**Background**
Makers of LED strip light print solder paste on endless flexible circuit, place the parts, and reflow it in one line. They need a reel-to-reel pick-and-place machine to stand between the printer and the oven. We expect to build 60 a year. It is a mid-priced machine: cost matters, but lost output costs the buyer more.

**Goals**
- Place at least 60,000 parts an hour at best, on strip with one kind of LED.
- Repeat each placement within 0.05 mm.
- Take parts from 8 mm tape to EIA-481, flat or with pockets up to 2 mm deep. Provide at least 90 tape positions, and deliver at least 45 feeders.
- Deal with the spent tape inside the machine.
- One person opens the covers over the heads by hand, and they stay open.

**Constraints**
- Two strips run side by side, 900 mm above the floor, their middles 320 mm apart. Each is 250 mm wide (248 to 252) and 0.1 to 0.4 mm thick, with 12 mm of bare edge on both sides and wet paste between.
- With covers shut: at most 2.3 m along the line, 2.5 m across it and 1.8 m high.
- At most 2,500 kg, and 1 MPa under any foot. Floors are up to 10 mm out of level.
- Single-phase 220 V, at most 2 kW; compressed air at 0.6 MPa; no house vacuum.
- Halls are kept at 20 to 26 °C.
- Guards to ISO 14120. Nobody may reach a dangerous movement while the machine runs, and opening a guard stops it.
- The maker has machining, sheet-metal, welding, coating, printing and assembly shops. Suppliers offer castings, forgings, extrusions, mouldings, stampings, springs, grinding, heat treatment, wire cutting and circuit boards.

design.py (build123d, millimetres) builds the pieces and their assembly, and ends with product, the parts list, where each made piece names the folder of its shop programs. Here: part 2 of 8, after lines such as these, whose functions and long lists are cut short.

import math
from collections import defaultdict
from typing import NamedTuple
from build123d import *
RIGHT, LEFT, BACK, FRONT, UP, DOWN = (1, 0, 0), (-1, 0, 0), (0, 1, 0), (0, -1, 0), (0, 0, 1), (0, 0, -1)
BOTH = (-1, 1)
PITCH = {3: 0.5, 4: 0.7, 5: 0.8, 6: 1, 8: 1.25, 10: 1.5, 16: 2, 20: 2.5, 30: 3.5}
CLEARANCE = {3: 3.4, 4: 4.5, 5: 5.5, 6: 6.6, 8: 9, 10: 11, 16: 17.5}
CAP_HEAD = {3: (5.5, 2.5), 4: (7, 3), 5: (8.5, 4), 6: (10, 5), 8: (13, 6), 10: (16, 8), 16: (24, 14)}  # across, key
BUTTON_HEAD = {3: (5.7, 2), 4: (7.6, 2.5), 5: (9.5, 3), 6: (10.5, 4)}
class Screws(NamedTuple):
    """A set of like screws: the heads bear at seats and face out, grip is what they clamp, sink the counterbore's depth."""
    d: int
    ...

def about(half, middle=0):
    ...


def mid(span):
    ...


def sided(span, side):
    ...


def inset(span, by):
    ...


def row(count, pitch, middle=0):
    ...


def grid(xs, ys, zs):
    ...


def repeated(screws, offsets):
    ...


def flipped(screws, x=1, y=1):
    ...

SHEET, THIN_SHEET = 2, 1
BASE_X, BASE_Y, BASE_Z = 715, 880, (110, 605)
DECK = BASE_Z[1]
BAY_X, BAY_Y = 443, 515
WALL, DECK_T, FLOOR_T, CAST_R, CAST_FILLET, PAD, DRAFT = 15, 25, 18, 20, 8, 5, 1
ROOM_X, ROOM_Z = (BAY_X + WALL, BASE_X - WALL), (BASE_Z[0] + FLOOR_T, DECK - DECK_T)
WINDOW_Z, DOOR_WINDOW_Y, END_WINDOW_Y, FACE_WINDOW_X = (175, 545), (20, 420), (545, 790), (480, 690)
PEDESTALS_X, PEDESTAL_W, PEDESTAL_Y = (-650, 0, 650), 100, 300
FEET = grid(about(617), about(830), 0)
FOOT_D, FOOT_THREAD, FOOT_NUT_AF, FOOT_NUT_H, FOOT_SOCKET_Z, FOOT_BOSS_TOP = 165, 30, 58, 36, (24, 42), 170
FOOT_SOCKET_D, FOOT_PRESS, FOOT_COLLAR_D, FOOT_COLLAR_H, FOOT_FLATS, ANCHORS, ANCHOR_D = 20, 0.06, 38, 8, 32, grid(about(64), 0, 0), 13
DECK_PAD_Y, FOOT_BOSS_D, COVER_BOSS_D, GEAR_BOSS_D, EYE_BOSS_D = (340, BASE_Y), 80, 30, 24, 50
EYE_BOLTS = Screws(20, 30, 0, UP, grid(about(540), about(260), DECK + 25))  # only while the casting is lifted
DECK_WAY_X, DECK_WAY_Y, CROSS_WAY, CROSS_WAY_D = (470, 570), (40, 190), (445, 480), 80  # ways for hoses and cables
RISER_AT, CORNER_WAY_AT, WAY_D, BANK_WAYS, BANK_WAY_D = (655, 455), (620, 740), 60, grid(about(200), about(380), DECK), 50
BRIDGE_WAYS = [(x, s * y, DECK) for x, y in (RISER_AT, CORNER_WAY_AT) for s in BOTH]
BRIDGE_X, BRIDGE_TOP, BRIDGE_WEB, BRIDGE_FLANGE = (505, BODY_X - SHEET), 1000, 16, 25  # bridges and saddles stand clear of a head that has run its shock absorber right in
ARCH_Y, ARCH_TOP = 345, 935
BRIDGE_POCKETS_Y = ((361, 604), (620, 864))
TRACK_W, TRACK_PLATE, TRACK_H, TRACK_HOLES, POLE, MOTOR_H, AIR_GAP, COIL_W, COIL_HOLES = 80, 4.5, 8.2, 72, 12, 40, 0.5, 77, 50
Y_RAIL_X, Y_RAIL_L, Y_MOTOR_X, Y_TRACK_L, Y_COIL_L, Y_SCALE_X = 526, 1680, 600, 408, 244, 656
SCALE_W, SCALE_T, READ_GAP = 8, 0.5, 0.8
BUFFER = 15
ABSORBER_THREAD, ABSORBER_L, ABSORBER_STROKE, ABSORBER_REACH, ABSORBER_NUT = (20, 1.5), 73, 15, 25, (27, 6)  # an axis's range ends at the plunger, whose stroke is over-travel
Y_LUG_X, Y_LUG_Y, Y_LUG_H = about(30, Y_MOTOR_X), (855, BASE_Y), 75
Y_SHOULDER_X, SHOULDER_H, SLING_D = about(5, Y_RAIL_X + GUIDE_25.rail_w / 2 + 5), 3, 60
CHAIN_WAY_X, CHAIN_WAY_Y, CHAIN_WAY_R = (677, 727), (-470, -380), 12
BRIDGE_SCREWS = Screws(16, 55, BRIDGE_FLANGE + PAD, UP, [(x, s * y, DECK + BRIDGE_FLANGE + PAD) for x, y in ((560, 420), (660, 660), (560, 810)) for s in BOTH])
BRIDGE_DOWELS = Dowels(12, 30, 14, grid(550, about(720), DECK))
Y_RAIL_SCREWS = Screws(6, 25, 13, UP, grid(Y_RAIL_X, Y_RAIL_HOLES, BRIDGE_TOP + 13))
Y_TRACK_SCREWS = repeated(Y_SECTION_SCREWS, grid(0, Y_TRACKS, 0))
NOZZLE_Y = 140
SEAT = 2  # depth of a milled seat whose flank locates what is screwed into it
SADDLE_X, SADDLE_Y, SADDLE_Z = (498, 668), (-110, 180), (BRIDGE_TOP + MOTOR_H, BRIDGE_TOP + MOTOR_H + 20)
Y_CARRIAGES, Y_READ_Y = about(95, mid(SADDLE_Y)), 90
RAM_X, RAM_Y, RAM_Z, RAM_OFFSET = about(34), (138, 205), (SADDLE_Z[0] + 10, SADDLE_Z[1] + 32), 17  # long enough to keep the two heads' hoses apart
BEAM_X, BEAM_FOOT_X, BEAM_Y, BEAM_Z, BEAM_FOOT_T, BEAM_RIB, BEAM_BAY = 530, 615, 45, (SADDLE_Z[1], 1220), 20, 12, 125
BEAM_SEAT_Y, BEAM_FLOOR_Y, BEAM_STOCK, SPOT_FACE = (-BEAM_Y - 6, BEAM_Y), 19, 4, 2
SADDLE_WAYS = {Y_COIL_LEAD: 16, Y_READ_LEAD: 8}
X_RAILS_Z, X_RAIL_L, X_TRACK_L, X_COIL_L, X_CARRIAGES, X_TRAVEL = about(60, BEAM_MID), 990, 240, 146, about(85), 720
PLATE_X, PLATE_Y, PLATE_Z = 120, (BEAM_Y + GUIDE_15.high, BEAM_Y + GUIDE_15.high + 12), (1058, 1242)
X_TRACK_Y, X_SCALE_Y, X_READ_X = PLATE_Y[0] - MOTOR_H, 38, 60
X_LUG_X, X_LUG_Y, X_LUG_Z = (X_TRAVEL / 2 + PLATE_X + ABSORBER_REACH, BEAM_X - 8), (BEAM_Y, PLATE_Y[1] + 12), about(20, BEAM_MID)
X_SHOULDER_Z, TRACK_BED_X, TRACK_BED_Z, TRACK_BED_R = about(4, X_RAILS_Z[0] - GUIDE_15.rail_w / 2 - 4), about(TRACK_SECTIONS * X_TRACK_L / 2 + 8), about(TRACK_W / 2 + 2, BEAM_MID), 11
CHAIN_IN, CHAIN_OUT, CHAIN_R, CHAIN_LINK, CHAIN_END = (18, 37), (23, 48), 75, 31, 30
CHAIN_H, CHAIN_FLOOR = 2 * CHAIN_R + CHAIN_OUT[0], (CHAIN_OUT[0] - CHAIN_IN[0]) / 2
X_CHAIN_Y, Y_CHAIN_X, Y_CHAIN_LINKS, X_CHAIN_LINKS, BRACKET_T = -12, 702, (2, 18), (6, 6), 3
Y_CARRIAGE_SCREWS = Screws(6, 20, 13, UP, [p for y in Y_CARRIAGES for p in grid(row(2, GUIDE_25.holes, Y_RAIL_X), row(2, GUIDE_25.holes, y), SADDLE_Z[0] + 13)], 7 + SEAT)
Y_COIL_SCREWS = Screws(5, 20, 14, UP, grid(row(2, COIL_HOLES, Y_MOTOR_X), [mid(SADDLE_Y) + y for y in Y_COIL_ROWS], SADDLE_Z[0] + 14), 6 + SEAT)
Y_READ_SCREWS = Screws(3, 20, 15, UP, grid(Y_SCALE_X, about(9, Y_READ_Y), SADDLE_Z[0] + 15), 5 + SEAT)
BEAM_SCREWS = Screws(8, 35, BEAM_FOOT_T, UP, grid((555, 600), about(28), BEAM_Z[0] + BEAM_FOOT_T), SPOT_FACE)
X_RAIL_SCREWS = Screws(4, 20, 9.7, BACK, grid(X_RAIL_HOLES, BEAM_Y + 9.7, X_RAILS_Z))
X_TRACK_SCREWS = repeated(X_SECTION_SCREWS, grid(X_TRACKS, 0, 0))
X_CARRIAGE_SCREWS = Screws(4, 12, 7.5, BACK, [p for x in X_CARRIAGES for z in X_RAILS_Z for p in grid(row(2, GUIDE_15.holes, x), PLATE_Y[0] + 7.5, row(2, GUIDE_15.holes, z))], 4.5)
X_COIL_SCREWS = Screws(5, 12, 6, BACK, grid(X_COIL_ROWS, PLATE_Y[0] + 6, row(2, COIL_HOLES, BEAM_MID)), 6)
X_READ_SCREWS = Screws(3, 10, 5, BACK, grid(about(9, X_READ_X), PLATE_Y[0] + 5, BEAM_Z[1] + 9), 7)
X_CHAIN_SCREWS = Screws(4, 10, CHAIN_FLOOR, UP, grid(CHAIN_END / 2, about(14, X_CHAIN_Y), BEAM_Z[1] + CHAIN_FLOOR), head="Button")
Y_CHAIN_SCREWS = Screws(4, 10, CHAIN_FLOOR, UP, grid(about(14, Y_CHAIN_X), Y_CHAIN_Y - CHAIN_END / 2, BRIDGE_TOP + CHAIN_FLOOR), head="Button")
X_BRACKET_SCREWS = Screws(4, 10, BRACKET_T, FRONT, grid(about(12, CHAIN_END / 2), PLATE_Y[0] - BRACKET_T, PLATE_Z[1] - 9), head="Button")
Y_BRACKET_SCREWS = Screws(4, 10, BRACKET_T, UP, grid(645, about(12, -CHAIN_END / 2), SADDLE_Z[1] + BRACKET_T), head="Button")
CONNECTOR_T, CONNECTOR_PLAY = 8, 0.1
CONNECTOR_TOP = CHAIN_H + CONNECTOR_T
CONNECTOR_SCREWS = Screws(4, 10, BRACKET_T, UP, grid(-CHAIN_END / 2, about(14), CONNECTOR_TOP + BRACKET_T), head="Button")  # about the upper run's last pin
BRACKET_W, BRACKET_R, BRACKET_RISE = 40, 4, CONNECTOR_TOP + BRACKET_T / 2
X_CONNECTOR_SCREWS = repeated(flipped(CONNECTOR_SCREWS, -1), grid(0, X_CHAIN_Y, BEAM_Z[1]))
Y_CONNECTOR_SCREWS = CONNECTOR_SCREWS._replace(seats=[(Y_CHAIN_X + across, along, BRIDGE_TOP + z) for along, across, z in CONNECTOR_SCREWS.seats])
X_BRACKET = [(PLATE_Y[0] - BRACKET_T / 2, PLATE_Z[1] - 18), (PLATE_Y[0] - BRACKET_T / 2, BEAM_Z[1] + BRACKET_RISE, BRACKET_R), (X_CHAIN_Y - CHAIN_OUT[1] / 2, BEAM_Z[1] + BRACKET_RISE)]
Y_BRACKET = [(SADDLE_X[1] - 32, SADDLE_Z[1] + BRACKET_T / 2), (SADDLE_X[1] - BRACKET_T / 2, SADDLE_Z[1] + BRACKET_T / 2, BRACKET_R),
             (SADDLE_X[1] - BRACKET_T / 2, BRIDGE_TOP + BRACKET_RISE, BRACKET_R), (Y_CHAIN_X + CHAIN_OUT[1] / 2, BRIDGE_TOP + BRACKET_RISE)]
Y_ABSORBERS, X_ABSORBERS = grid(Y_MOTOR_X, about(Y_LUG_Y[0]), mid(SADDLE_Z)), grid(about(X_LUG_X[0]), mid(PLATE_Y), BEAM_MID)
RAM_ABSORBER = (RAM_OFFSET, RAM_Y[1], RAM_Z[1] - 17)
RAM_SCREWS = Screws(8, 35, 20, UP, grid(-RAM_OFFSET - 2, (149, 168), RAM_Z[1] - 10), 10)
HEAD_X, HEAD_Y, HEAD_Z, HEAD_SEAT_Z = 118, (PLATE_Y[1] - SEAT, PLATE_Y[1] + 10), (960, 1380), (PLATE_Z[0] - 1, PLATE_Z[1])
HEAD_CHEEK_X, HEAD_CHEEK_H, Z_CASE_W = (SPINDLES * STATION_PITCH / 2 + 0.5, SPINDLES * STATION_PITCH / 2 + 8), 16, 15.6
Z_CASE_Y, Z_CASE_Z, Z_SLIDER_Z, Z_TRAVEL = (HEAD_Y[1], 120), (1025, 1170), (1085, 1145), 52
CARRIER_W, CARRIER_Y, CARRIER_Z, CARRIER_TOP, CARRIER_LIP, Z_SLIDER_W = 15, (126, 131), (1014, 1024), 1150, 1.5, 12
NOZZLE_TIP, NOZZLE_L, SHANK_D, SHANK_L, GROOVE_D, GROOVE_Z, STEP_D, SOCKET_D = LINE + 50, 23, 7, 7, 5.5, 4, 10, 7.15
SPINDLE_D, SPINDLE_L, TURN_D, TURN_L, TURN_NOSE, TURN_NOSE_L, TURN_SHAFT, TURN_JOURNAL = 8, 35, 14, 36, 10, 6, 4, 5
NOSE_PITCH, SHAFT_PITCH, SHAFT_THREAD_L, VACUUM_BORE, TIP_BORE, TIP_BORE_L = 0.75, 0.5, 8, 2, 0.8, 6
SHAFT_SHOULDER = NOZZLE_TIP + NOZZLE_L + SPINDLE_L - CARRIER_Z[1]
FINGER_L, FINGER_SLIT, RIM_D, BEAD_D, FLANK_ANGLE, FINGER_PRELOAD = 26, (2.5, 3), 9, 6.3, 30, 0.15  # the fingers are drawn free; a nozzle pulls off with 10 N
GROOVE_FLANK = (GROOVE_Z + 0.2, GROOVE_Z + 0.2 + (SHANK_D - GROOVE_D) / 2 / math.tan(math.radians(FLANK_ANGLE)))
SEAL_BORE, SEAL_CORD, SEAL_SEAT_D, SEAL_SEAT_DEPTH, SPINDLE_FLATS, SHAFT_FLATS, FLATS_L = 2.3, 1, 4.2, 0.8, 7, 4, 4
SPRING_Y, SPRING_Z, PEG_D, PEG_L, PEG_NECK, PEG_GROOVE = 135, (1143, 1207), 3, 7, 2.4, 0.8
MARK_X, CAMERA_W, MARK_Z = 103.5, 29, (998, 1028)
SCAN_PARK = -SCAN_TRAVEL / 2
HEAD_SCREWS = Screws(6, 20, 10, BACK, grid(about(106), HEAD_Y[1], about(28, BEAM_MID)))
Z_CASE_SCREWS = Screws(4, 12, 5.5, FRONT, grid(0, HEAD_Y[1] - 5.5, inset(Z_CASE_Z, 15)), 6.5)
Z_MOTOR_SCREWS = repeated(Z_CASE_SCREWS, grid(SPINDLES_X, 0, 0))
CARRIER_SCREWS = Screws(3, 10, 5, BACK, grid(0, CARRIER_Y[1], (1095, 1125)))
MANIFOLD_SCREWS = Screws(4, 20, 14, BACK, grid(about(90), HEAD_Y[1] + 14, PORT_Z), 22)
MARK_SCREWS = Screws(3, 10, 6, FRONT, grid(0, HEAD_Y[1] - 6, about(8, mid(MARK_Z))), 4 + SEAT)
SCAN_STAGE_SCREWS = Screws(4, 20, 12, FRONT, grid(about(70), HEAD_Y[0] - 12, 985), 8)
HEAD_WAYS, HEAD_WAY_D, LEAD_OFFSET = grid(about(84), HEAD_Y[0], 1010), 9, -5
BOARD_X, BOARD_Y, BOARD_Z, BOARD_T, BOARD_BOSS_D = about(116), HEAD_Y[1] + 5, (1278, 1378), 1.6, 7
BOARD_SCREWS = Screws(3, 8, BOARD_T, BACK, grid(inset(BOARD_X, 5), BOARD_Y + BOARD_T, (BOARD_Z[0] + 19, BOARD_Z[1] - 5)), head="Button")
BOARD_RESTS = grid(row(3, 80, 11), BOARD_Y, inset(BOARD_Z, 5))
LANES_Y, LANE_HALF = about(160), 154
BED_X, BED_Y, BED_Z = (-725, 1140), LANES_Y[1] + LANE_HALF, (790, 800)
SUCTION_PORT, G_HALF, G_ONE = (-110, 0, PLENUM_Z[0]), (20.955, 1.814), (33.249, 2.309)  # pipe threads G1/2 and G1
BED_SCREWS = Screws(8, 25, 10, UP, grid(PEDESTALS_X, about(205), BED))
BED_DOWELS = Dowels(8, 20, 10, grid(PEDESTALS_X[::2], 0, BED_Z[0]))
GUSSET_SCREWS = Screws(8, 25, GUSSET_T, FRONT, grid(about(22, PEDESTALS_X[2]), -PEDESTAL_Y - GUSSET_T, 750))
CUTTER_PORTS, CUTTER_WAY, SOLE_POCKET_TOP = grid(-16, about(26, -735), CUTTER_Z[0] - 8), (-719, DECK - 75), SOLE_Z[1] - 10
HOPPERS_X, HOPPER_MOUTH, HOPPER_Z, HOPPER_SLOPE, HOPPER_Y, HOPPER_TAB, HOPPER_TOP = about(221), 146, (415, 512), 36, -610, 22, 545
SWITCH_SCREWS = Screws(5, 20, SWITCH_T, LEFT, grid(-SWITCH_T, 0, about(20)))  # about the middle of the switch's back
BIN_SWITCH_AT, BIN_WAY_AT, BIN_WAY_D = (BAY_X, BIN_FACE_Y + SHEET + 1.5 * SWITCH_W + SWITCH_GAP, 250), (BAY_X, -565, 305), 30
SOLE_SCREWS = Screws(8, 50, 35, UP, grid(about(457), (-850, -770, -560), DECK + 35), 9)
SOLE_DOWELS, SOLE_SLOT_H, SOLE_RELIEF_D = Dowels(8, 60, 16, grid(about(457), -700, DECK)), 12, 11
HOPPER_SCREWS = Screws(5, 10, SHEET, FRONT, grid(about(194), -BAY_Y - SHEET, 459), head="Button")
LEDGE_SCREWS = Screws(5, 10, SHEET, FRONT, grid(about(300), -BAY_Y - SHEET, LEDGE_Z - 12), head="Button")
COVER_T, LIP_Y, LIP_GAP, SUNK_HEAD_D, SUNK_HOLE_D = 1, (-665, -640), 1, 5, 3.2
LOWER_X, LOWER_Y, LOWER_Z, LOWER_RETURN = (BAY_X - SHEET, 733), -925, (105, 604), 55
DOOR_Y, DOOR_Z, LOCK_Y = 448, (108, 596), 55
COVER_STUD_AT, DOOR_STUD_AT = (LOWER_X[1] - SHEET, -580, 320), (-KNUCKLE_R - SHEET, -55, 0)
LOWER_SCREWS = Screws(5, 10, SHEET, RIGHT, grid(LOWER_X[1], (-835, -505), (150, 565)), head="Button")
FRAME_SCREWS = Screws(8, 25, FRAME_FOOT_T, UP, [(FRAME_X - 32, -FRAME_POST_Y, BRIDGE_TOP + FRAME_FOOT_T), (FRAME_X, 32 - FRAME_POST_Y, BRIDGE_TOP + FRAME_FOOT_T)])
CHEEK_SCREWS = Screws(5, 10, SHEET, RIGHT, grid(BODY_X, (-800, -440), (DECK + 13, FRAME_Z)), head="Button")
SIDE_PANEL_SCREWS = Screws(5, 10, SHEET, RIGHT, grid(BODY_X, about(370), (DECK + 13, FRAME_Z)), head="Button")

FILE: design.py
# ---- Electrics in the base's side boxes; a plate's origin lies level with the middle of its door
GEAR_PLATES_Y, GEAR_PLATE_HALF, GEAR_PLATE_X, GEAR_PLATE_Z = about(mid(DOOR_WINDOW_Y)), 180, (ROOM_X[0] + 10, ROOM_X[0] + 13), (190, 530)
DRIVES_Y, DRIVE_W, DRIVE_Z, DRIVE_DEPTH = row(2, 130), 80, about(84, 400), 170
DRIVE_AXES_Y, DRIVE_PLUGS_Z, DRIVE_CASE_Z = about(20), dict(zip(("motor", "encoder", "bus"), row(3, 44, mid(DRIVE_Z)))), inset(DRIVE_Z, 12)
DIN_RAILS_Z, DIN_RAIL_L, DIN_PITCH, DIN_CLAMP_W, ENTRY_BACK, TIER = (450, 265), 320, 12, 8, 30, 10
SUPPLY_RAIL_AT, SUPPLY_RAIL_L, DIN_HOLE_IN = (GEAR_PLATE_X[0], -670, 400), 200, 20  # the supplies hang behind the fan, 24 apart, with over 100 free above and below
DIN_RAILS = [*grid(GEAR_PLATE_X[1], GEAR_PLATES_Y[1], DIN_RAILS_Z), SUPPLY_RAIL_AT]
DIN_WAYS = row(24, DIN_PITCH)
DIN_DEVICES = {  # rail, first way, ways, height, depth
    "Breaker": (0, 0, 3, 85, 70), "Mains filter": (0, 3, 4, 90, 75), "Contactor": (0, 7, 4, 80, 90), "Safety relay": (0, 11, 2, 100, 105),
    "Motion controller": (0, 13, 11, 110, 125), "Fuse row": (1, 0, 4, 70, 60), "Motor switch": (1, 4, 4, 90, 80), "Contactor 2": (1, 8, 4, 80, 90), "Terminal row": (1, 12, 12, 50, 50),
    "Supply 36 V": (2, 5, 7, 125, 120), "Supply 24 V": (2, 14, 5, 125, 115)}
END_CLAMPS = [(0, 24), (0, 24), (5, 12, 14, 19)]  # on each rail, the ways at which its groups of devices begin and end
TRUNK_Z, TRUNK_DEPTH, TRUNK_T, TRUNK_SLOT = about(20, 352), 100, 1.5, 8
PC_X, PC_Y, PC_H = (480, 680), (-775, -560), 90
BLOWER_AT = (-579, -220, ROOM_Z[0])
GEAR_PLATE_SCREWS = Screws(6, 16, 3, RIGHT, [(GEAR_PLATE_X[1], y, z) for y, z in ((-168, 518), (168, 518), (0, 200))])
DRIVE_SCREWS = Screws(4, 10, 7, RIGHT, grid(GEAR_PLATE_X[1] + 7, 0, inset(DRIVE_Z, 6)), head="Button")
DIN_RAIL_SCREWS = Screws(4, 10, 1, RIGHT, grid(GEAR_PLATE_X[1] + 1, about(DIN_RAIL_L / 2 - DIN_HOLE_IN), DIN_RAILS_Z), head="Button")
SUPPLY_RAIL_SCREWS = repeated(DIN_RAIL_SCREWS._replace(seats=grid(1, about(SUPPLY_RAIL_L / 2 - DIN_HOLE_IN), 0)), [SUPPLY_RAIL_AT])
TRUNK_SCREWS = Screws(4, 10, TRUNK_T, RIGHT, grid(GEAR_PLATE_X[1] + TRUNK_T, about(120), mid(TRUNK_Z)), head="Button")
EARTH_SCREW = Screws(5, 10, 0, RIGHT, grid(GEAR_PLATE_X[1], DIN_WAYS[-5], 205), head="Button")
FLOOR_EARTH = Screws(5, 10, 0, UP, grid(660, -DOOR_Y - DOOR_STUD_AT[1], ROOM_Z[0]), head="Button")  # on bare iron behind each door
FLOOR_EARTHS = [flipped(FLOOR_EARTH, s, e) for s in BOTH for e in BOTH]
PC_SCREWS = Screws(5, 12, 3, UP, grid(mid(PC_X), inset(PC_Y, 8), ROOM_Z[0] + 3), head="Button")
BLOWER_SCREWS = Screws(6, 16, 4, UP, [(BLOWER_AT[0] + s * 80, BLOWER_AT[1] + 50, ROOM_Z[0] + 4) for s in BOTH])
BLOWER_INLET = (BLOWER_AT[0] + 35, BLOWER_AT[1] + 85, ROOM_Z[0] + 36)
HOSE_TAILS = grid(BLOWER_INLET[0] + 50, (BLOWER_INLET[1] + 32, BLOWER_INLET[1] + 66), BLOWER_INLET[2])
RELIEF_AT, RELIEF_THREAD_L = (BLOWER_INLET[0], HOSE_TAILS[1][1] + 14, BLOWER_INLET[2]), 12
BLOWER_OUTLET, EXHAUST_REACH, EXHAUST_WAY_D = (2 * BLOWER_AT[0] - BLOWER_INLET[0], *BLOWER_INLET[1:]), 37, 76

# ---- Air, on the wall behind the front left door
AIR_WALL = -GEAR_PLATE_X[0]
AIR_UNIT_X, AIR_UNIT_Y, AIR_UNIT_Z = AIR_WALL - 42, (-370, -230), 480
AIR_OUTLETS, AIR_BRANCH = grid(row(4, 13, AIR_UNIT_X - 5), AIR_UNIT_Y[0], AIR_UNIT_Z), (AIR_UNIT_X - 46, AIR_UNIT_Y[0] + 27, AIR_UNIT_Z)
ISLAND_Y, ISLAND_Z, VALVES_Y = about(80, -115), (360, 410), row(8, 14, -115)
ISLAND_PORTS_X, ISLAND_INLET = (AIR_WALL - 30, AIR_WALL - 42), (AIR_WALL - 70, ISLAND_Y[0] + 18, mid(ISLAND_Z))
AIR_UNIT_SCREWS = Screws(5, 12, 3, LEFT, grid(AIR_WALL - 3, about(30, mid(AIR_UNIT_Y) - 25), AIR_UNIT_Z - 34), head="Button")
ISLAND_SCREWS = Screws(5, 12, 3, LEFT, grid(AIR_WALL - 3, inset(ISLAND_Y, 6), mid(ISLAND_Z)), head="Button")
PLATE_BOSSES = [repeated(GEAR_PLATE_SCREWS, grid(0, GEAR_PLATES_Y, 0)), flipped(repeated(GEAR_PLATE_SCREWS, grid(0, GEAR_PLATES_Y[1], 0)), -1), AIR_UNIT_SCREWS, ISLAND_SCREWS, SUPPLY_RAIL_SCREWS]
COVER_BOSSES = [flipped(LOWER_SCREWS, s, e) for s in BOTH for e in BOTH]
BASE_DOWELS = [BED_DOWELS, *(pins._replace(places=[(s * x, s * y, z) for x, y, z in pins.places for s in BOTH]) for pins in (BRIDGE_DOWELS, SOLE_DOWELS))]
DOWEL_ROOM = 3  # under a pin's end
DOWEL_SLIP, DOWEL_PLAY, DOWEL_SLOT_R = 2, 0.05, 3.5  # the first pin of each pair stands in a slot, so much longer and wider than itself
BIN_SWITCH_SCREWS = repeated(SWITCH_SCREWS, grid(BAY_X, about(BIN_SWITCH_AT[1]), BIN_SWITCH_AT[2]))
BASE_TAPS = [BED_SCREWS, BIN_SWITCH_SCREWS, PC_SCREWS, BLOWER_SCREWS, EYE_BOLTS, *FLOOR_EARTHS, *PLATE_BOSSES, *COVER_BOSSES, *(flipped(GUSSET_SCREWS, 1, s) for s in BOTH),
             *(flipped(screws, s, s) for s in BOTH for screws in (BRIDGE_SCREWS, SOLE_SCREWS, LEDGE_SCREWS, repeated(HOPPER_SCREWS, grid(HOPPERS_X, 0, 0))))]

# ---- Hoses and cables
LOOM = 6.5  # pitch of the lines in a bundle
CHAIN_LANES, CHAIN_LAYERS = row(5, LOOM), about(LOOM / 2)
LOOP_Y, LEADS_Y, SCAN_LOOP = NOZZLE_Y + 66, (141, 145), (SCAN_PARK - 31, 20)  # on the head
HOSES_Z, PULLER_LEADS_Z, SENSOR_LEADS_Z, SENSOR_LEADS_Y, GRIPPER_LOOP_X = (690, 702), 730, 750, row(6, 5, 70), 973  # under and on the lane bed
SIGNALS_Z, FEEDS_Z, DRIVE_LEADS_X = [521, 527, 534, *row(6, 5, 553)], row(7, -7, 178), row(6, 7, 673.5)  # in the side boxes
LINTEL_Z, FLUE_Y = WINDOW_Z[1] - 9, -903  # out of the base's ends, and up behind the corner covers


# ---- Features; each works on the part that is being built
CUT = Mode.SUBTRACT
LOW = (Align.CENTER, Align.CENTER, Align.MIN)
ORIGIN = [(0, 0, 0)]


def block(x, y, z, mode=Mode.ADD):
    with Locations((mid(x), mid(y), mid(z))):
        Box(*(abs(b - a) for a, b in (x, y, z)), mode=mode)


def boss(places, way, d, length, mode=Mode.ADD):
    with Locations(*[Plane(p, z_dir=way).location for p in places]):
        Cylinder(d / 2, length, align=LOW, mode=mode)


def drill(places, way, d, depth):
    boss(places, way, d, depth, CUT)


def outline(points):
    """A sketch through (u, v) or (u, v, corner radius)."""
    with BuildSketch() as shape:
        Polygon(*[p[:2] for p in points], align=None)
        for u, v, radius in (p for p in points if len(p) == 3 and p[2]):
            fillet(shape.vertices().sort_by_distance((u, v, 0))[0], radius)
    return shape.sketch


def oblong(u, v, radius=0):
    return outline([(u[0], v[0], radius), (u[1], v[0], radius), (u[1], v[1], radius), (u[0], v[1], radius)])


def parted(u, v, parting):
    """An oblong with the draft of a casting: v is its span at the parting."""
    steps = [(at, abs(at - parting) * math.tan(math.radians(DRAFT))) for at in (u[0], parting, u[1])]
    return outline([(at, min(v) + by) for at, by in steps] + [(at, max(v) - by) for at, by in steps[::-1]])


def slots(us, vs, length, width):
    with BuildSketch() as field:
        with Locations(*grid(us, vs, 0)):
            SlotOverall(length, width)
    return field.sketch


def disc(u, v, d):
    with BuildSketch() as shape:
        with Locations((u, v)):
            Circle(d / 2)
    return shape.sketch


def hexagon(across_flats):
    with BuildSketch() as shape:
        RegularPolygon(across_flats / 2, 6, major_radius=False)
    return shape.sketch


def folded(path, t=SHEET):
    """The section of a bent sheet along its middle line; a third number is a bend's inside radius, which is else t."""
    points = [Vector(*p[:2]) for p in path]
    ways = [(b - a).normalized() for a, b in zip(points, points[1:])]
    faces = {1: [], -1: []}
    for given, point, before, after in zip(path, points, ways[:1] + ways, ways + ways[-1:]):
        mitre = Vector(0, 0, 1).cross(before + after) * (t / 2 / (1 + before.dot(after)))
        turn, radius = before.cross(after).Z, given[2] if len(given) == 3 else t
        for side, face in faces.items():
            corner = point + mitre * side
            face.append((corner.X, corner.Y, 0 if abs(turn) < 1e-6 else radius if turn * side > 0 else radius + t))
    return outline(faces[-1] + faces[1][::-1])


def prism(axis, span, sketch, mode=Mode.ADD):
    """Extrudes a sketch over a span of an axis. Its (u, v) are (y, z) along X, (x, z) along Y and (x, y) along Z."""
    plane, way = {"X": (Plane.YZ, RIGHT), "Y": (Plane.XZ, BACK), "Z": (Plane.XY, UP)}[axis]
    extrude(Pos(Vector(way) * min(span)) * (plane * sketch), abs(span[1] - span[0]), dir=way, mode=mode)


def turned(profile, mode=Mode.ADD):
    revolve(Plane.XZ * outline(profile), Axis.Z, mode=mode)


def under(screws, depth):
    return [tuple(Vector(p) - Vector(screws.out) * depth) for p in screws.seats]


def clear(*sets):
    """Clearance holes and counterbores for screws that pass through the part."""
    for s in sets:
        drill(under(s, s.grip), s.out, CLEARANCE[s.d], s.grip)
        if s.sink:
            drill(s.seats, s.out, CAP_HEAD[s.d][0] + 1, s.sink)


def tap(*sets):
    """Tapped holes: the thread runs 1.5 pitches past the screw's tip, and the core hole 2 more."""
    for s in sets:
        pitch, way = PITCH[s.d], -Vector(s.out)
        drill(under(s, s.grip), way, s.d, s.length - s.grip + 1.5 * pitch)
        drill(under(s, s.grip), way, round(s.d - pitch, 1), s.length - s.grip + 3.5 * pitch)


def tap_through(thickness, *sets):
    for s in sets:
        drill(under(s, s.grip), -Vector(s.out), s.d, thickness)


def dowel_slot(pins):
    """The spans of the slot round the first of two pins. It points at the second, and leaves their distance free to stray and to grow with warmth."""
    first, second = (place[:2] for place in pins.places)
    return [about((pins.d + (DOWEL_PLAY if a == b else DOWEL_SLIP)) / 2, a) for a, b in zip(first, second)]


def dowel_seats(pins, depth):
    prism("Z", (pins.places[0][2], pins.places[0][2] + depth), oblong(*dowel_slot(pins), DOWEL_SLOT_R), CUT)
    drill(pins.places[1:], UP, pins.d, depth)


def core(x, y, z):
    """A room of a casting, with all its corners filleted."""
    with BuildPart() as room:
        prism("Z", z, oblong(x, y, CAST_R))
        fillet(room.edges().filter_by(Plane.XY), CAST_FILLET)
    return room.part


def spring_pegs(xs, z):
    for y, d in (((CARRIER_Y[1], SPRING_Y - PEG_GROOVE / 2), PEG_D), (about(PEG_GROOVE / 2, SPRING_Y), PEG_NECK), ((SPRING_Y + PEG_GROOVE / 2, CARRIER_Y[1] + PEG_L), PEG_D)):
        boss(grid(xs, y[0], z), BACK, d, y[1] - y[0])


def push_in(mouths, out, tube_d, length):
    """The push-in fittings that a bought unit comes with."""
    boss(mouths, -Vector(out), tube_d + 5, length)
    drill(mouths, -Vector(out), tube_d, 3)


# ---- Standard parts
def make_cap_screw(d, length):
    across, key = CAP_HEAD[d]
    with BuildPart() as screw:
        Cylinder(across / 2, d, align=LOW)
        boss(ORIGIN, DOWN, d, length)
        prism("Z", (0.45 * d, d), hexagon(key), CUT)
    return screw.part


def make_button_screw(d, length):
    across, key = BUTTON_HEAD[d]
    with BuildPart() as screw:
        turned([(0, 0), (across / 2, 0), (across / 2, 0.1 * d), (0.4 * across, 0.38 * d), (0.24 * across, 0.55 * d), (0, 0.55 * d)])
        boss(ORIGIN, DOWN, d, length)
        prism("Z", (0.15 * d, d), hexagon(key), CUT)
    return screw.part


def make_flat_screw(d, length):
    with BuildPart() as screw:
        Cylinder(d, 0.8, align=LOW)
        boss(ORIGIN, DOWN, d, length)
        prism("Z", (-0.7, 0.8), hexagon(d / 2), CUT)
    return screw.part


def make_countersunk_screw(d, length):
    with BuildPart() as screw:
        turned([(0, -length), (d / 2, -length), (d / 2, (d - SUNK_HEAD_D) / 2), (SUNK_HEAD_D / 2, 0), (0, 0)])
        prism("Z", (-1.2, 0), hexagon(d / 2), CUT)
    return screw.part


def make_nut(d, across_flats, high):
    with BuildPart() as nut:
        prism("Z", (0, high), hexagon(across_flats))
        drill(ORIGIN, UP, d, high)
    return nut.part


def make_buffer():
    with BuildPart() as buffer:
        Cylinder(BUFFER / 2, BUFFER, align=LOW)
        boss(ORIGIN, DOWN, 4, 8)
    return buffer.part


def make_shock_absorber():
    """About the face that its lock nut bears on; the plunger is drawn out."""
    body, plunger, nose = ABSORBER_THREAD[0] / 2, 3, ABSORBER_REACH - ABSORBER_STROKE
    with BuildPart() as absorber:
        turned([(0, nose - ABSORBER_L), (body, nose - ABSORBER_L), (body, nose), (plunger, nose), (plunger, ABSORBER_REACH), (0, ABSORBER_REACH)])
    return absorber.part


def make_dowel(pins):
    with BuildPart() as pin:
        Cylinder(pins.d / 2, pins.length, align=LOW)
        chamfer(pin.edges().filter_by(GeomType.CIRCLE), pins.d / 10)
    return pin.part


def rail_section(guide, play=0):
    w, n, h = guide.rail_w / 2 + play, guide.waist / 2 + play, guide.rail_h
    half = [(w, 0), (w, 0.45 * h), (n, 0.58 * h), (n, 0.68 * h), (w, 0.8 * h), (w, h + play)]
    return outline(half + [(-y, z) for y, z in half[::-1]])


def make_rail(guide, length, holes):
    grip = guide.rail_h - guide.sink
    with BuildPart() as rail:
        prism("X", about(length / 2), rail_section(guide))
        clear(Screws(guide.screw, 0, grip, UP, grid(holes, 0, grip), guide.sink))
    return rail.part


def carriage_holes(guide):
    return grid(row(2, guide.holes), row(2, guide.holes), guide.high)


def make_carriage(guide):
    with BuildPart() as carriage:
        block(about(guide.steel / 2), about(guide.wide / 2), (guide.gap, guide.high))
        block(about(guide.long / 2), about(guide.wide / 2 - 0.5), (guide.gap, guide.high - 1.5))  # end caps with wipers
        boss(grid(guide.long / 2, 0, guide.high - 7), RIGHT, 5, 6)  # grease nipple
        prism("X", about(guide.long / 2), rail_section(guide, 0.05), CUT)
        drill(carriage_holes(guide), DOWN, guide.screw, guide.deep)
    return carriage.part


def make_magnet_track(length, holes):
    with BuildPart() as track:
        Box(length, TRACK_W, TRACK_PLATE, align=LOW)
        with GridLocations(POLE, 1, length // POLE, 1):
            Box(0.75 * POLE, TRACK_HOLES - 12, TRACK_H, align=LOW)
        drill(grid(holes, row(2, TRACK_HOLES), 0), UP, CLEARANCE[5], TRACK_PLATE)
    return track.part


def coil_holes(rows):
    return grid(rows, row(2, COIL_HOLES), MOTOR_H)


def make_coil(length, rows):
    with BuildPart() as coil:
        block(about(length / 2), about(COIL_W / 2), (TRACK_H + AIR_GAP, MOTOR_H))
        chamfer(coil.edges().filter_by(Axis.Z), 2)
        drill(coil_holes(rows), DOWN, 5, 7.5)
    return coil.part


def make_tape_scale(length):
    with BuildPart() as tape:
        Box(length, SCALE_W, SCALE_T, align=LOW)
    return tape.part


def chain_band(links, high, ends):
    """The chain from the side: the lower run starts at the fixed end, the upper one ends at the moving end."""
    bend, level = links[0] * CHAIN_LINK, CHAIN_H / 2
    with BuildSketch() as band:
        with Locations((bend, level)):
            Circle(CHAIN_R + high / 2)
            Circle(CHAIN_R - high / 2, mode=CUT)
            Rectangle(CHAIN_H, 2 * CHAIN_H, align=(Align.MAX, Align.CENTER), mode=CUT)
        for count, side in zip(links, BOTH):
            with Locations((bend, level + side * CHAIN_R)):
                Rectangle(count * CHAIN_LINK + ends, high, align=(Align.MAX, Align.CENTER))
    return band.sketch


def make_drag_chain(links):
    bend = links[0] * CHAIN_LINK
    with BuildPart() as chain:
        prism("Y", about(CHAIN_OUT[1] / 2), chain_band(links, CHAIN_OUT[0], CHAIN_END))
        prism("Y", about(CHAIN_IN[1] / 2), chain_band(links, CHAIN_IN[0], CHAIN_END), CUT)
        straight = [Pos(bend - CHAIN_LINK * (k + 0.5), 0, CHAIN_H / 2 + side * CHAIN_R) for count, side in zip(links, BOTH) for k in range(count)]
        bent = [Pos(bend, 0, CHAIN_H / 2) * Rot(0, angle, 0) * Pos(0, 0, CHAIN_R) for angle in row(7, 180 / 7, 90)]
        with Locations(*straight, *bent):  # windows between the cross bars
            Box(CHAIN_LINK / 2, CHAIN_IN[1], 1.5 * CHAIN_OUT[0], mode=CUT)
        block((-CHAIN_END, -4), about(CHAIN_IN[1] / 2), (CHAIN_FLOOR, CHAIN_OUT[0]), CUT)
        drill(grid(-CHAIN_END / 2, about(14), 0), UP, CLEARANCE[4], CHAIN_FLOOR)
    return chain.part


def make_chain_connector():
    """The chain's moving end: its cheeks are pinned to the last link, and the lines lie tied on its comb."""
    cheek, end, comb = CHAIN_OUT[1] / 2 + CONNECTOR_PLAY, -CHAIN_END - 4, (2 * CHAIN_R, 2 * CHAIN_R + 3)
    with BuildPart() as connector:
        block((end, 0), about(cheek + 3), (comb[0], CONNECTOR_TOP))
        block((end, 0), about(cheek), (0, CHAIN_H + CONNECTOR_PLAY), CUT)
        block((end, end + 3), about(cheek), comb)
        for y in CHAIN_LANES:
            block((end - 10, end), about(2, y), comb)
        tap_through(CONNECTOR_T, CONNECTOR_SCREWS)
    return connector.part


# ---- Base, feet and bridges
def cast_base():
    """Two closed side boxes for the electrics and the air, tied by a ribbed deck; the bays at both ends take the waste bins."""
    deck = DECK - PAD
    with BuildPart() as base:
        prism("Z", BASE_Z, oblong(about(BASE_X), about(BASE_Y), 10))
        block(about(BASE_X), about(DECK_PAD_Y[0]), (deck, DECK), CUT)  # leaves a pad at each corner
        block(about(BAY_X), about(BASE_Y), (deck, DECK), CUT)
        for s in BOTH:
            prism("Z", BASE_Z, oblong(about(BAY_X), sided((BAY_Y, BASE_Y + CAST_R), s), 4), CUT)
        for x in PEDESTALS_X:
            prism("Z", (deck, BED_Z[0]), oblong(about(PEDESTAL_W / 2, x), about(PEDESTAL_Y), 10))
        fillet(base.edges().filter_by_position(Axis.Z, deck, deck).filter_by_position(Axis.Y, *about(PEDESTAL_Y + 1)).filter_by_position(Axis.X, *about(BASE_X - 1)), CAST_FILLET)
        for s in BOTH:
            prism("X", about(BASE_X), oblong(sided((WALL / 2, PEDESTAL_Y - 24), s), (DECK + 4, BED_Z[0] - 24), CAST_R), CUT)
            add(core(sided(ROOM_X, s), about(BAY_Y - WALL), ROOM_Z), mode=CUT)
            prism("Y", about(BASE_Y), oblong(sided(FACE_WINDOW_X, s), WINDOW_Z, CAST_R), CUT)
            for e in BOTH:
                add(core(sided((WALL / 2, BAY_X), s), sided((WALL / 2, BAY_Y - WALL), e), (0, ROOM_Z[1])), mode=CUT)
                add(core(sided(ROOM_X, s), sided((BAY_Y, BASE_Y - WALL), e), ROOM_Z), mode=CUT)
                for window in (DOOR_WINDOW_Y, END_WINDOW_Y):
                    prism("X", sided((ROOM_X[1], BASE_X), s), oblong(sided(window, e), WINDOW_Z, CAST_R), CUT)
                prism("Z", (ROOM_Z[1], DECK), oblong(sided(DECK_WAY_X, s), sided(DECK_WAY_Y, e), CAST_R), CUT)
            drill(grid(s * BAY_X, -s * CUTTER_WAY[0], CUTTER_WAY[1]), (s, 0, 0), 40, WALL)
        for screws in COVER_BOSSES:
            boss(under(screws, screws.grip), -Vector(screws.out), COVER_BOSS_D, LOWER_X[1] - SHEET - BASE_X)
        for screws in PLATE_BOSSES:
            boss(under(screws, screws.grip), -Vector(screws.out), GEAR_BOSS_D, GEAR_PLATE_X[0] - ROOM_X[0])
        boss([(s * x, y, ROOM_Z[1]) for x, y, _ in BRIDGE_SCREWS.seats for s in BOTH], DOWN, 44, WALL)
        boss([(x, y, BASE_Z[0]) for x, y, _ in FEET], UP, FOOT_BOSS_D, FOOT_BOSS_TOP - BASE_Z[0])
        boss(EYE_BOLTS.seats, DOWN, EYE_BOSS_D, EYE_BOLTS.length)
        drill(grid(-ROOM_X[0], about(CROSS_WAY[0]), CROSS_WAY[1]), RIGHT, CROSS_WAY_D, 2 * ROOM_X[0])
        drill([(s * x, y, z) for x, y, z in BRIDGE_WAYS for s in BOTH], DOWN, WAY_D, DECK_T)
        drill(BANK_WAYS + grid(SUCTION_PORT[0], LANES_Y, DECK), DOWN, BANK_WAY_D, DECK_T)
        prism("X", (-ROOM_X[0], -BAY_X), oblong((HOSE_TAILS[0][1] - 35, HOSE_TAILS[1][1] + 35), (BLOWER_INLET[2] - 22, BLOWER_INLET[2] + 30), CAST_R), CUT)  # the suction hoses
        drill(grid(BAY_X, about(BIN_WAY_AT[1]), BIN_WAY_AT[2]), RIGHT, BIN_WAY_D, WALL)
        drill(grid(about(230), -WALL, 290), BACK, 200, 2 * WALL)
        drill(grid(BLOWER_OUTLET[0], BLOWER_OUTLET[1] + EXHAUST_REACH + 10, BASE_Z[0]), UP, EXHAUST_WAY_D, FLOOR_T)
    return base.part


def make_base():
    with BuildPart() as base:
        add(cast_base())
        drill(FEET, UP, FOOT_THREAD, FOOT_BOSS_TOP)
        tap(*BASE_TAPS)
        for pins in BASE_DOWELS:
            drill(pins.places, DOWN, pins.d, pins.deep + DOWEL_ROOM)
    return base.part


def make_foot_pad():
    (floor, top), socket = FOOT_SOCKET_Z, FOOT_SOCKET_D / 2
    with BuildPart() as pad:
        turned([(0, 0), (FOOT_D / 2 - 1, 0), (FOOT_D / 2, 1), (FOOT_D / 2, 15, 4), (38, 23, 4), (21, top), (socket + 1, top), (socket, top - 1), (socket, floor), (0, floor)])
        drill(ANCHORS, UP, ANCHOR_D, top)
    return pad.part


def make_foot_stem():
    (floor, top), end = FOOT_SOCKET_Z, FOOT_BOSS_TOP - 5
    spigot, collar, shank = (FOOT_SOCKET_D + FOOT_PRESS) / 2, FOOT_COLLAR_D / 2, FOOT_THREAD / 2
    with BuildPart() as stem:
        turned([(0, floor + 1), (spigot - 1, floor + 1), (spigot, floor + 3), (spigot, top, 0.5), (collar, top), (collar, top + FOOT_COLLAR_H, 2), (shank, top + FOOT_COLLAR_H, 1),
                (shank, end - 2.5), (shank - 2.5, end), (0, end)])
        for s in BOTH:
            block(about(collar), sided((FOOT_FLATS / 2, collar), s), (top, top + FOOT_COLLAR_H), CUT)  # spanner flats
    return stem.part


def make_foot_nut():
    with BuildPart() as nut:
        prism("Z", (0, FOOT_NUT_H), hexagon(FOOT_NUT_AF))
        turned([(0, 0), (28, 0), (35, 4), (35, FOOT_NUT_H - 4), (28, FOOT_NUT_H), (0, FOOT_NUT_H)], Mode.INTERSECT)
        drill(ORIGIN, UP, FOOT_THREAD, FOOT_NUT_H)
    return nut.part


def bridge_cores(past=0):
    """The four pockets, and the arch with the two coffers in its roof; past is how far they reach out of the casting."""
    cores = []
    for span in (sided(pocket, s) for s in BOTH for pocket in BRIDGE_POCKETS_Y):
        with BuildPart() as pocket:
            prism("X", (BRIDGE_X[0] + BRIDGE_WEB, BRIDGE_X[1] + past), oblong(span, inset((DECK, BRIDGE_TOP), BRIDGE_FLANGE), CAST_R))
            fillet(pocket.edges().group_by(Axis.X)[0], CAST_FILLET)
            boss(grid(BRIDGE_X[0] - past, mid(span), ARCH_TOP - SLING_D / 2), RIGHT, SLING_D, BRIDGE_WEB + past)
            drill(BRIDGE_SCREWS.seats, DOWN, 36, PAD)
        cores.append(pocket.part)
    with BuildPart() as arch:
        prism("X", inset(BRIDGE_X, -past), outline([(-ARCH_Y, DECK - past), (ARCH_Y, DECK - past), (ARCH_Y, ARCH_TOP, CAST_R), (-ARCH_Y, ARCH_TOP, CAST_R)]))
        for s in BOTH:
            add(core((Y_SHOULDER_X[1], BRIDGE_X[1] - BRIDGE_WEB), sided((BRIDGE_WEB / 2, ARCH_Y - 25), s), (ARCH_TOP - CAST_R, BRIDGE_TOP - BRIDGE_FLANGE)))
    return [*cores, arch.part]

def bridge_taps():
    return [Y_RAIL_SCREWS, Y_TRACK_SCREWS, Y_CHAIN_SCREWS, SIDE_PANEL_SCREWS, *(flipped(screws, 1, s) for s in BOTH for screws in (FRAME_SCREWS, CHEEK_SCREWS))]


def make_bridge():
    """Carries one Y rail against its shoulder, a magnet track and a scale over the lanes; the holes in its web take the slings."""
    lugs = (BRIDGE_TOP, BRIDGE_TOP + Y_LUG_H)
    with BuildPart() as bridge:
        block(BRIDGE_X, about(BASE_Y), (DECK, BRIDGE_TOP))
        for s in BOTH:
            block(Y_LUG_X, sided(Y_LUG_Y, s), lugs)
        prism("Z", (DECK, lugs[1]), parted(BRIDGE_X, about(BASE_Y), mid(BRIDGE_X)), Mode.INTERSECT)
        block(Y_SHOULDER_X, about(Y_RAIL_L / 2), (BRIDGE_TOP, BRIDGE_TOP + SHOULDER_H))
        add(bridge_cores(), mode=CUT)
        drill(BRIDGE_WAYS, UP, WAY_D, BRIDGE_FLANGE)
        prism("Z", (BRIDGE_TOP - BRIDGE_FLANGE, BRIDGE_TOP), oblong(CHAIN_WAY_X, CHAIN_WAY_Y, CHAIN_WAY_R), CUT)
        dowel_seats(BRIDGE_DOWELS, BRIDGE_FLANGE)
        clear(BRIDGE_SCREWS)
        tap(*bridge_taps())
        for s, place in zip(BOTH, Y_ABSORBERS):
            drill([place], (0, s, 0), ABSORBER_THREAD[0], Y_LUG_Y[1] - Y_LUG_Y[0])
    return bridge.part


# ---- Gantry
def plain_saddle():
    top = SADDLE_Z[1] + SEAT
    with BuildPart() as saddle:
        prism("Z", (SADDLE_Z[0], top), oblong(SADDLE_X, SADDLE_Y, 6))
        block(SADDLE_X, BEAM_SEAT_Y, (SADDLE_Z[1], top), CUT)
        for place, d in SADDLE_WAYS.items():
            drill([place], UP, d, top - SADDLE_Z[0])
        clear(Y_CARRIAGE_SCREWS, Y_COIL_SCREWS, Y_READ_SCREWS)
        tap_through(SADDLE_Z[1] - SADDLE_Z[0], BEAM_SCREWS)
    return saddle.part


def ram_screws(side):
    return repeated(RAM_SCREWS, grid(side * Y_MOTOR_X, 0, 0))


def make_right_saddle():
    """Carries the chain's bracket."""
    with BuildPart() as saddle:
        add(plain_saddle())
        tap(Y_BRACKET_SCREWS)
        tap_through(SADDLE_Z[1] + SEAT - SADDLE_Z[0], ram_screws(1))
    return saddle.part


def make_left_saddle():
    right = plain_saddle()
    with BuildPart() as saddle:
        mirror(right, Plane.YZ)
        tap_through(SADDLE_Z[1] + SEAT - SADDLE_Z[0], ram_screws(-1))
    return saddle.part


def make_ram_block():
    """Hooks over a saddle's inner end. Its shock absorber meets the plain half of the block on the other gantry."""
    (left, right), (tail, nose), end = RAM_X, RAM_Y, SADDLE_Y[1]
    with BuildPart() as ram:
        prism("Z", RAM_Z, outline([(left, tail), (-4, tail), (-4, end, 7), (right, end), (right, nose), (left, nose)]))
        block(RAM_X, (tail, end), (RAM_Z[0], SADDLE_Z[1] + SEAT), CUT)
        drill([RAM_ABSORBER], FRONT, ABSORBER_THREAD[0], nose - end)
        clear(RAM_SCREWS)
    return ram.part


def make_y_read_head():
    with BuildPart() as head:
        block(about(7, Y_SCALE_X), about(18, Y_READ_Y), (BRIDGE_TOP + SCALE_T + READ_GAP, BRIDGE_TOP + 16))
        block(about(6, Y_SCALE_X), about(14, Y_READ_Y), (BRIDGE_TOP + 16, SADDLE_Z[0]))
        tap(Y_READ_SCREWS)
    return head.part


def make_x_read_head():
    with BuildPart() as head:
        block(about(18, X_READ_X), (X_SCALE_Y - 7, PLATE_Y[0]), (BEAM_Z[1] + SCALE_T + READ_GAP, BEAM_Z[1] + 16))
        tap(X_READ_SCREWS)
    return head.part


def beam_pockets():
    """The rooms between the ribs of the truss; they widen toward the beam's back."""
    (low, high), reach, end = inset(BEAM_Z, BEAM_RIB), BEAM_BAY - BEAM_RIB - 2, BEAM_X - BEAM_RIB
    corners = [[(x - reach, root), (x + reach, root), (x, tip)] for x, (root, tip) in zip(row(7, BEAM_BAY), [(low, high), (high, low)] * 4)]
    corners += [[(s * end, low), (s * end, high), (s * (end - BEAM_BAY), high)] for s in BOTH]
    pockets = []
    for triangle in corners:
        with BuildPart() as pocket:
            prism("Y", (-BEAM_Y, BEAM_FLOOR_Y), outline([(x, z, 10) for x, z in triangle]))
            draft(pocket.faces().filter_by(Axis.Y, reverse=True), Plane((0, -BEAM_Y, 0), z_dir=BACK), DRAFT)
            fillet(pocket.edges().group_by(Axis.Y)[-1], 5)
        pockets.append(pocket.part)
    return pockets


def beam_gusset(side):
    foot, wall = BEAM_Z[0] + BEAM_FOOT_T, BEAM_X - 2
    return outline([(side * wall, foot), (side * (BEAM_FOOT_X - 2), foot), (side * wall, BEAM_Z[1] - BEAM_RIB)])


def beam_at_parting():
    """With the stock that is milled off its top and sole."""
    (low, high), foot = inset(BEAM_Z, -BEAM_STOCK), BEAM_Z[0] + BEAM_FOOT_T + SPOT_FACE
    half = [(BEAM_FOOT_X, low), (BEAM_FOOT_X, foot), (BEAM_X, foot, CAST_FILLET), (BEAM_X, high)]
    return (Plane.XZ * outline(half + [(-x, *rest) for x, *rest in half[::-1]])).face()


def make_beam():
    """A truss of ribs behind the face that carries the X rails; the lower rail lies on a shoulder, and the magnet track is sunk between them."""
    with BuildPart() as beam:
        extrude([beam_at_parting(), -beam_at_parting()], BEAM_Y, taper=DRAFT)
        block(about(BEAM_FOOT_X), about(BEAM_Y), BEAM_Z, Mode.INTERSECT)
        block(about(X_RAIL_L / 2), (BEAM_Y, BEAM_Y + SHOULDER_H), X_SHOULDER_Z)
        add(beam_pockets(), mode=CUT)
        prism("Y", (X_TRACK_Y, BEAM_Y), oblong(TRACK_BED_X, TRACK_BED_Z, TRACK_BED_R), CUT)
        for s, place in zip(BOTH, X_ABSORBERS):
            prism("Y", about(BEAM_RIB), beam_gusset(s))
            block(sided(X_LUG_X, s), X_LUG_Y, X_LUG_Z)
            drill([place], (s, 0, 0), ABSORBER_THREAD[0], X_LUG_X[1] - X_LUG_X[0])
            clear(flipped(BEAM_SCREWS, s))
        tap(X_RAIL_SCREWS, X_TRACK_SCREWS, X_CHAIN_SCREWS)
    return beam.part


def make_carriage_plate():
    with BuildPart() as plate:
        prism("Y", PLATE_Y, oblong(about(PLATE_X), PLATE_Z, 6))
        clear(X_CARRIAGE_SCREWS, X_COIL_SCREWS, X_READ_SCREWS)
        tap(X_BRACKET_SCREWS)
        tap_through(PLATE_Y[1] - PLATE_Y[0], HEAD_SCREWS)
    return plate.part


def make_x_chain_bracket():
    with BuildPart() as bracket:
        prism("X", about(BRACKET_W / 2, CHAIN_END / 2), folded(X_BRACKET, BRACKET_T))
        clear(X_BRACKET_SCREWS, X_CONNECTOR_SCREWS)
    return bracket.part


def make_y_chain_bracket():
    with BuildPart() as bracket:
        prism("Y", about(BRACKET_W / 2, -CHAIN_END / 2), folded(Y_BRACKET, BRACKET_T))
        clear(Y_BRACKET_SCREWS, Y_CONNECTOR_SCREWS)
    return bracket.part


# ---- Head
def make_head_body():
    """Hangs on the carriage plate's top edge. Each Z motor is screwed to it from behind, and the head board stands on the bosses of its upper frame."""
    with BuildPart() as body:
        prism("Y", HEAD_Y, oblong(about(HEAD_X), HEAD_Z, 6))
        block(about(HEAD_X), (HEAD_Y[0], PLATE_Y[1]), HEAD_SEAT_Z, CUT)
        prism("Y", HEAD_Y, oblong(about(60), inset(Z_CASE_Z, 30), 10), CUT)
        for s in BOTH:
            block(sided(HEAD_CHEEK_X, s), (HEAD_Y[1], HEAD_Y[1] + HEAD_CHEEK_H), Z_CASE_Z)
            prism("Y", HEAD_Y, oblong(sided((6, HEAD_X - 14), s), inset(BOARD_Z, 12), 10), CUT)
        boss(under(BOARD_SCREWS, BOARD_T) + BOARD_RESTS, FRONT, BOARD_BOSS_D, BOARD_Y - HEAD_Y[1])
        drill(HEAD_WAYS, BACK, HEAD_WAY_D, HEAD_Y[1] - HEAD_Y[0])
        clear(HEAD_SCREWS, Z_MOTOR_SCREWS, repeated(MARK_SCREWS, grid(about(MARK_X), 0, 0)))
        tap(MANIFOLD_SCREWS, SCAN_STAGE_SCREWS, BOARD_SCREWS)
    return body.part


def make_head_board():
    """Drives the head's 21 motors, and feeds its valves and cameras. It lies flat about its middle, with its lower edge toward +y."""
    with BuildPart() as board:
        prism("Z", (0, BOARD_T), oblong(BOARD_X, about((BOARD_Z[1] - BOARD_Z[0]) / 2), 3))
        drill([(x, mid(BOARD_Z) - z, 0) for x, _, z in BOARD_SCREWS.seats], UP, 3.2, BOARD_T)
    return board.part


def make_z_motor_case():
    face, run = Z_CASE_Y[1], (Z_SLIDER_Z[0] - Z_TRAVEL, Z_SLIDER_Z[1])
    with BuildPart() as case:
        block(about(Z_CASE_W / 2), Z_CASE_Y, Z_CASE_Z)
        chamfer(case.edges().filter_by(Axis.Z), 0.5)
        block(about(5.05), (face - 10.05, face - 3.95), run, CUT)
        block(about(3.55), (face - 4, face), run, CUT)
        tap(Z_CASE_SCREWS)
    return case.part


def make_z_motor_slider():
    face = Z_CASE_Y[1]
    with BuildPart() as slider:
        block(about(5), (face - 10, face - 4), Z_SLIDER_Z)
        block(about(3.5), (face - 4, face + 1), Z_SLIDER_Z)
        block(about(Z_SLIDER_W / 2 - 0.02), (face + 1, CARRIER_Y[0]), Z_SLIDER_Z)
        tap(CARRIER_SCREWS)
    return slider.part


def make_spindle_carrier():
    """Its back has a seat for the Z motor's slider."""
    back, nose = CARRIER_Y[0] - CARRIER_LIP, NOZZLE_Y + CARRIER_W / 2
    with BuildPart() as carrier:
        prism("X", about(CARRIER_W / 2), outline([(back, CARRIER_Z[0]), (nose, CARRIER_Z[0]), (nose, CARRIER_Z[1]), (CARRIER_Y[1], CARRIER_Z[1]), (CARRIER_Y[1], CARRIER_TOP), (back, CARRIER_TOP)]))
        block(about(Z_SLIDER_W / 2), (back, CARRIER_Y[0]), (CARRIER_Z[0], CARRIER_TOP), CUT)
        spring_pegs(0, SPRING_Z[0])
        drill(grid(0, NOZZLE_Y, CARRIER_Z[0]), UP, TURN_NOSE, CARRIER_Z[1] - CARRIER_Z[0])  # M10 x 0.75 for the motor's nose
        clear(CARRIER_SCREWS)
    return carrier.part


def make_turn_motor_case():
    with BuildPart() as case:
        turned([(0, -TURN_NOSE_L), (TURN_NOSE / 2, -TURN_NOSE_L), (TURN_NOSE / 2, 0), (TURN_D / 2, 0), (TURN_D / 2, TURN_L), (4, TURN_L), (4, TURN_L + 8), (0, TURN_L + 8)])
        drill(grid(0, 0, -TURN_NOSE_L), UP, TURN_JOURNAL + 0.1, TURN_L + TURN_NOSE_L)
        drill(grid(0, 0, TURN_L), UP, VACUUM_BORE, 8)  # vacuum port above the rotary seal
    return case.part


def make_turn_motor_shaft():
    journal = TURN_L - SHAFT_SHOULDER
    with BuildPart() as shaft:
        boss(grid(0, 0, TURN_L), DOWN, TURN_JOURNAL, journal)
        boss(grid(0, 0, TURN_L), DOWN, TURN_SHAFT, journal + SHAFT_THREAD_L)
        drill(grid(0, 0, TURN_L), DOWN, VACUUM_BORE, journal + SHAFT_THREAD_L)
        for s in BOTH:  # spanner flats, below the carrier
            block(sided((SHAFT_FLATS / 2, TURN_JOURNAL), s), about(TURN_JOURNAL), (SHAFT_SHOULDER + 1, SHAFT_SHOULDER + 1 + FLATS_L), CUT)
    return shaft.part


def turned_spindle():
    socket, bead, rim, shaft, bore = SOCKET_D / 2, BEAD_D / 2, RIM_D / 2, SPINDLE_D / 2, VACUUM_BORE / 2
    catch = [(r, GROOVE_FLANK[0] + (r + FINGER_PRELOAD - GROOVE_D / 2) / math.tan(math.radians(FLANK_ANGLE))) for r in (socket, bead)]
    with BuildPart() as spindle:
        turned([(socket + 0.45, 0), (rim, 0), (rim, SHANK_L + 1), (shaft, SHANK_L + 3), (shaft, SPINDLE_L), (bore, SPINDLE_L), (bore, SHANK_L), (socket, SHANK_L),
                *catch, (bead, GROOVE_Z), (socket, GROOVE_Z - 1), (socket, 0.45)])
        drill(grid(0, 0, SHANK_L), UP, SEAL_SEAT_D, SEAL_SEAT_DEPTH)
        drill(grid(0, 0, SPINDLE_L), DOWN, TURN_SHAFT, SHAFT_THREAD_L + 2 * SHAFT_PITCH)
        drill(grid(0, 0, SPINDLE_L), DOWN, TURN_SHAFT - SHAFT_PITCH, SHAFT_THREAD_L + 4 * SHAFT_PITCH)
    return spindle.part


def socketed_spindle():
    """The bead is taken off the cheeks, and stays on the fingers."""
    with BuildPart() as between:
        Cylinder(SOCKET_D / 2, SHANK_L, align=LOW)
        block(about(FINGER_SLIT[1]), about(RIM_D), (0, SHANK_L), Mode.INTERSECT)
    with BuildPart() as spindle:
        add(turned_spindle())
        add(between.part, mode=CUT)
    return spindle.part


def make_spindle():
    """Hollow, tightened by its flats against the shoulder of the motor's shaft. Its socket is a nozzle holder 7: two stiff cheeks centre the shank, and two sprung
    fingers press on its groove's flank, which draws its step onto the rim and turns it by friction. The soft O-ring in the floor seals the vacuum."""
    with BuildPart() as spindle:
        add(socketed_spindle())
        for s in BOTH:
            prism("Y", about(RIM_D), oblong(sided(FINGER_SLIT, s), (-1, FINGER_L), 0.2), CUT)
            prism("Y", about(RIM_D), oblong(sided((SPINDLE_FLATS / 2, RIM_D), s), about(FLATS_L, SPINDLE_L), 0.2), CUT)
    return spindle.part
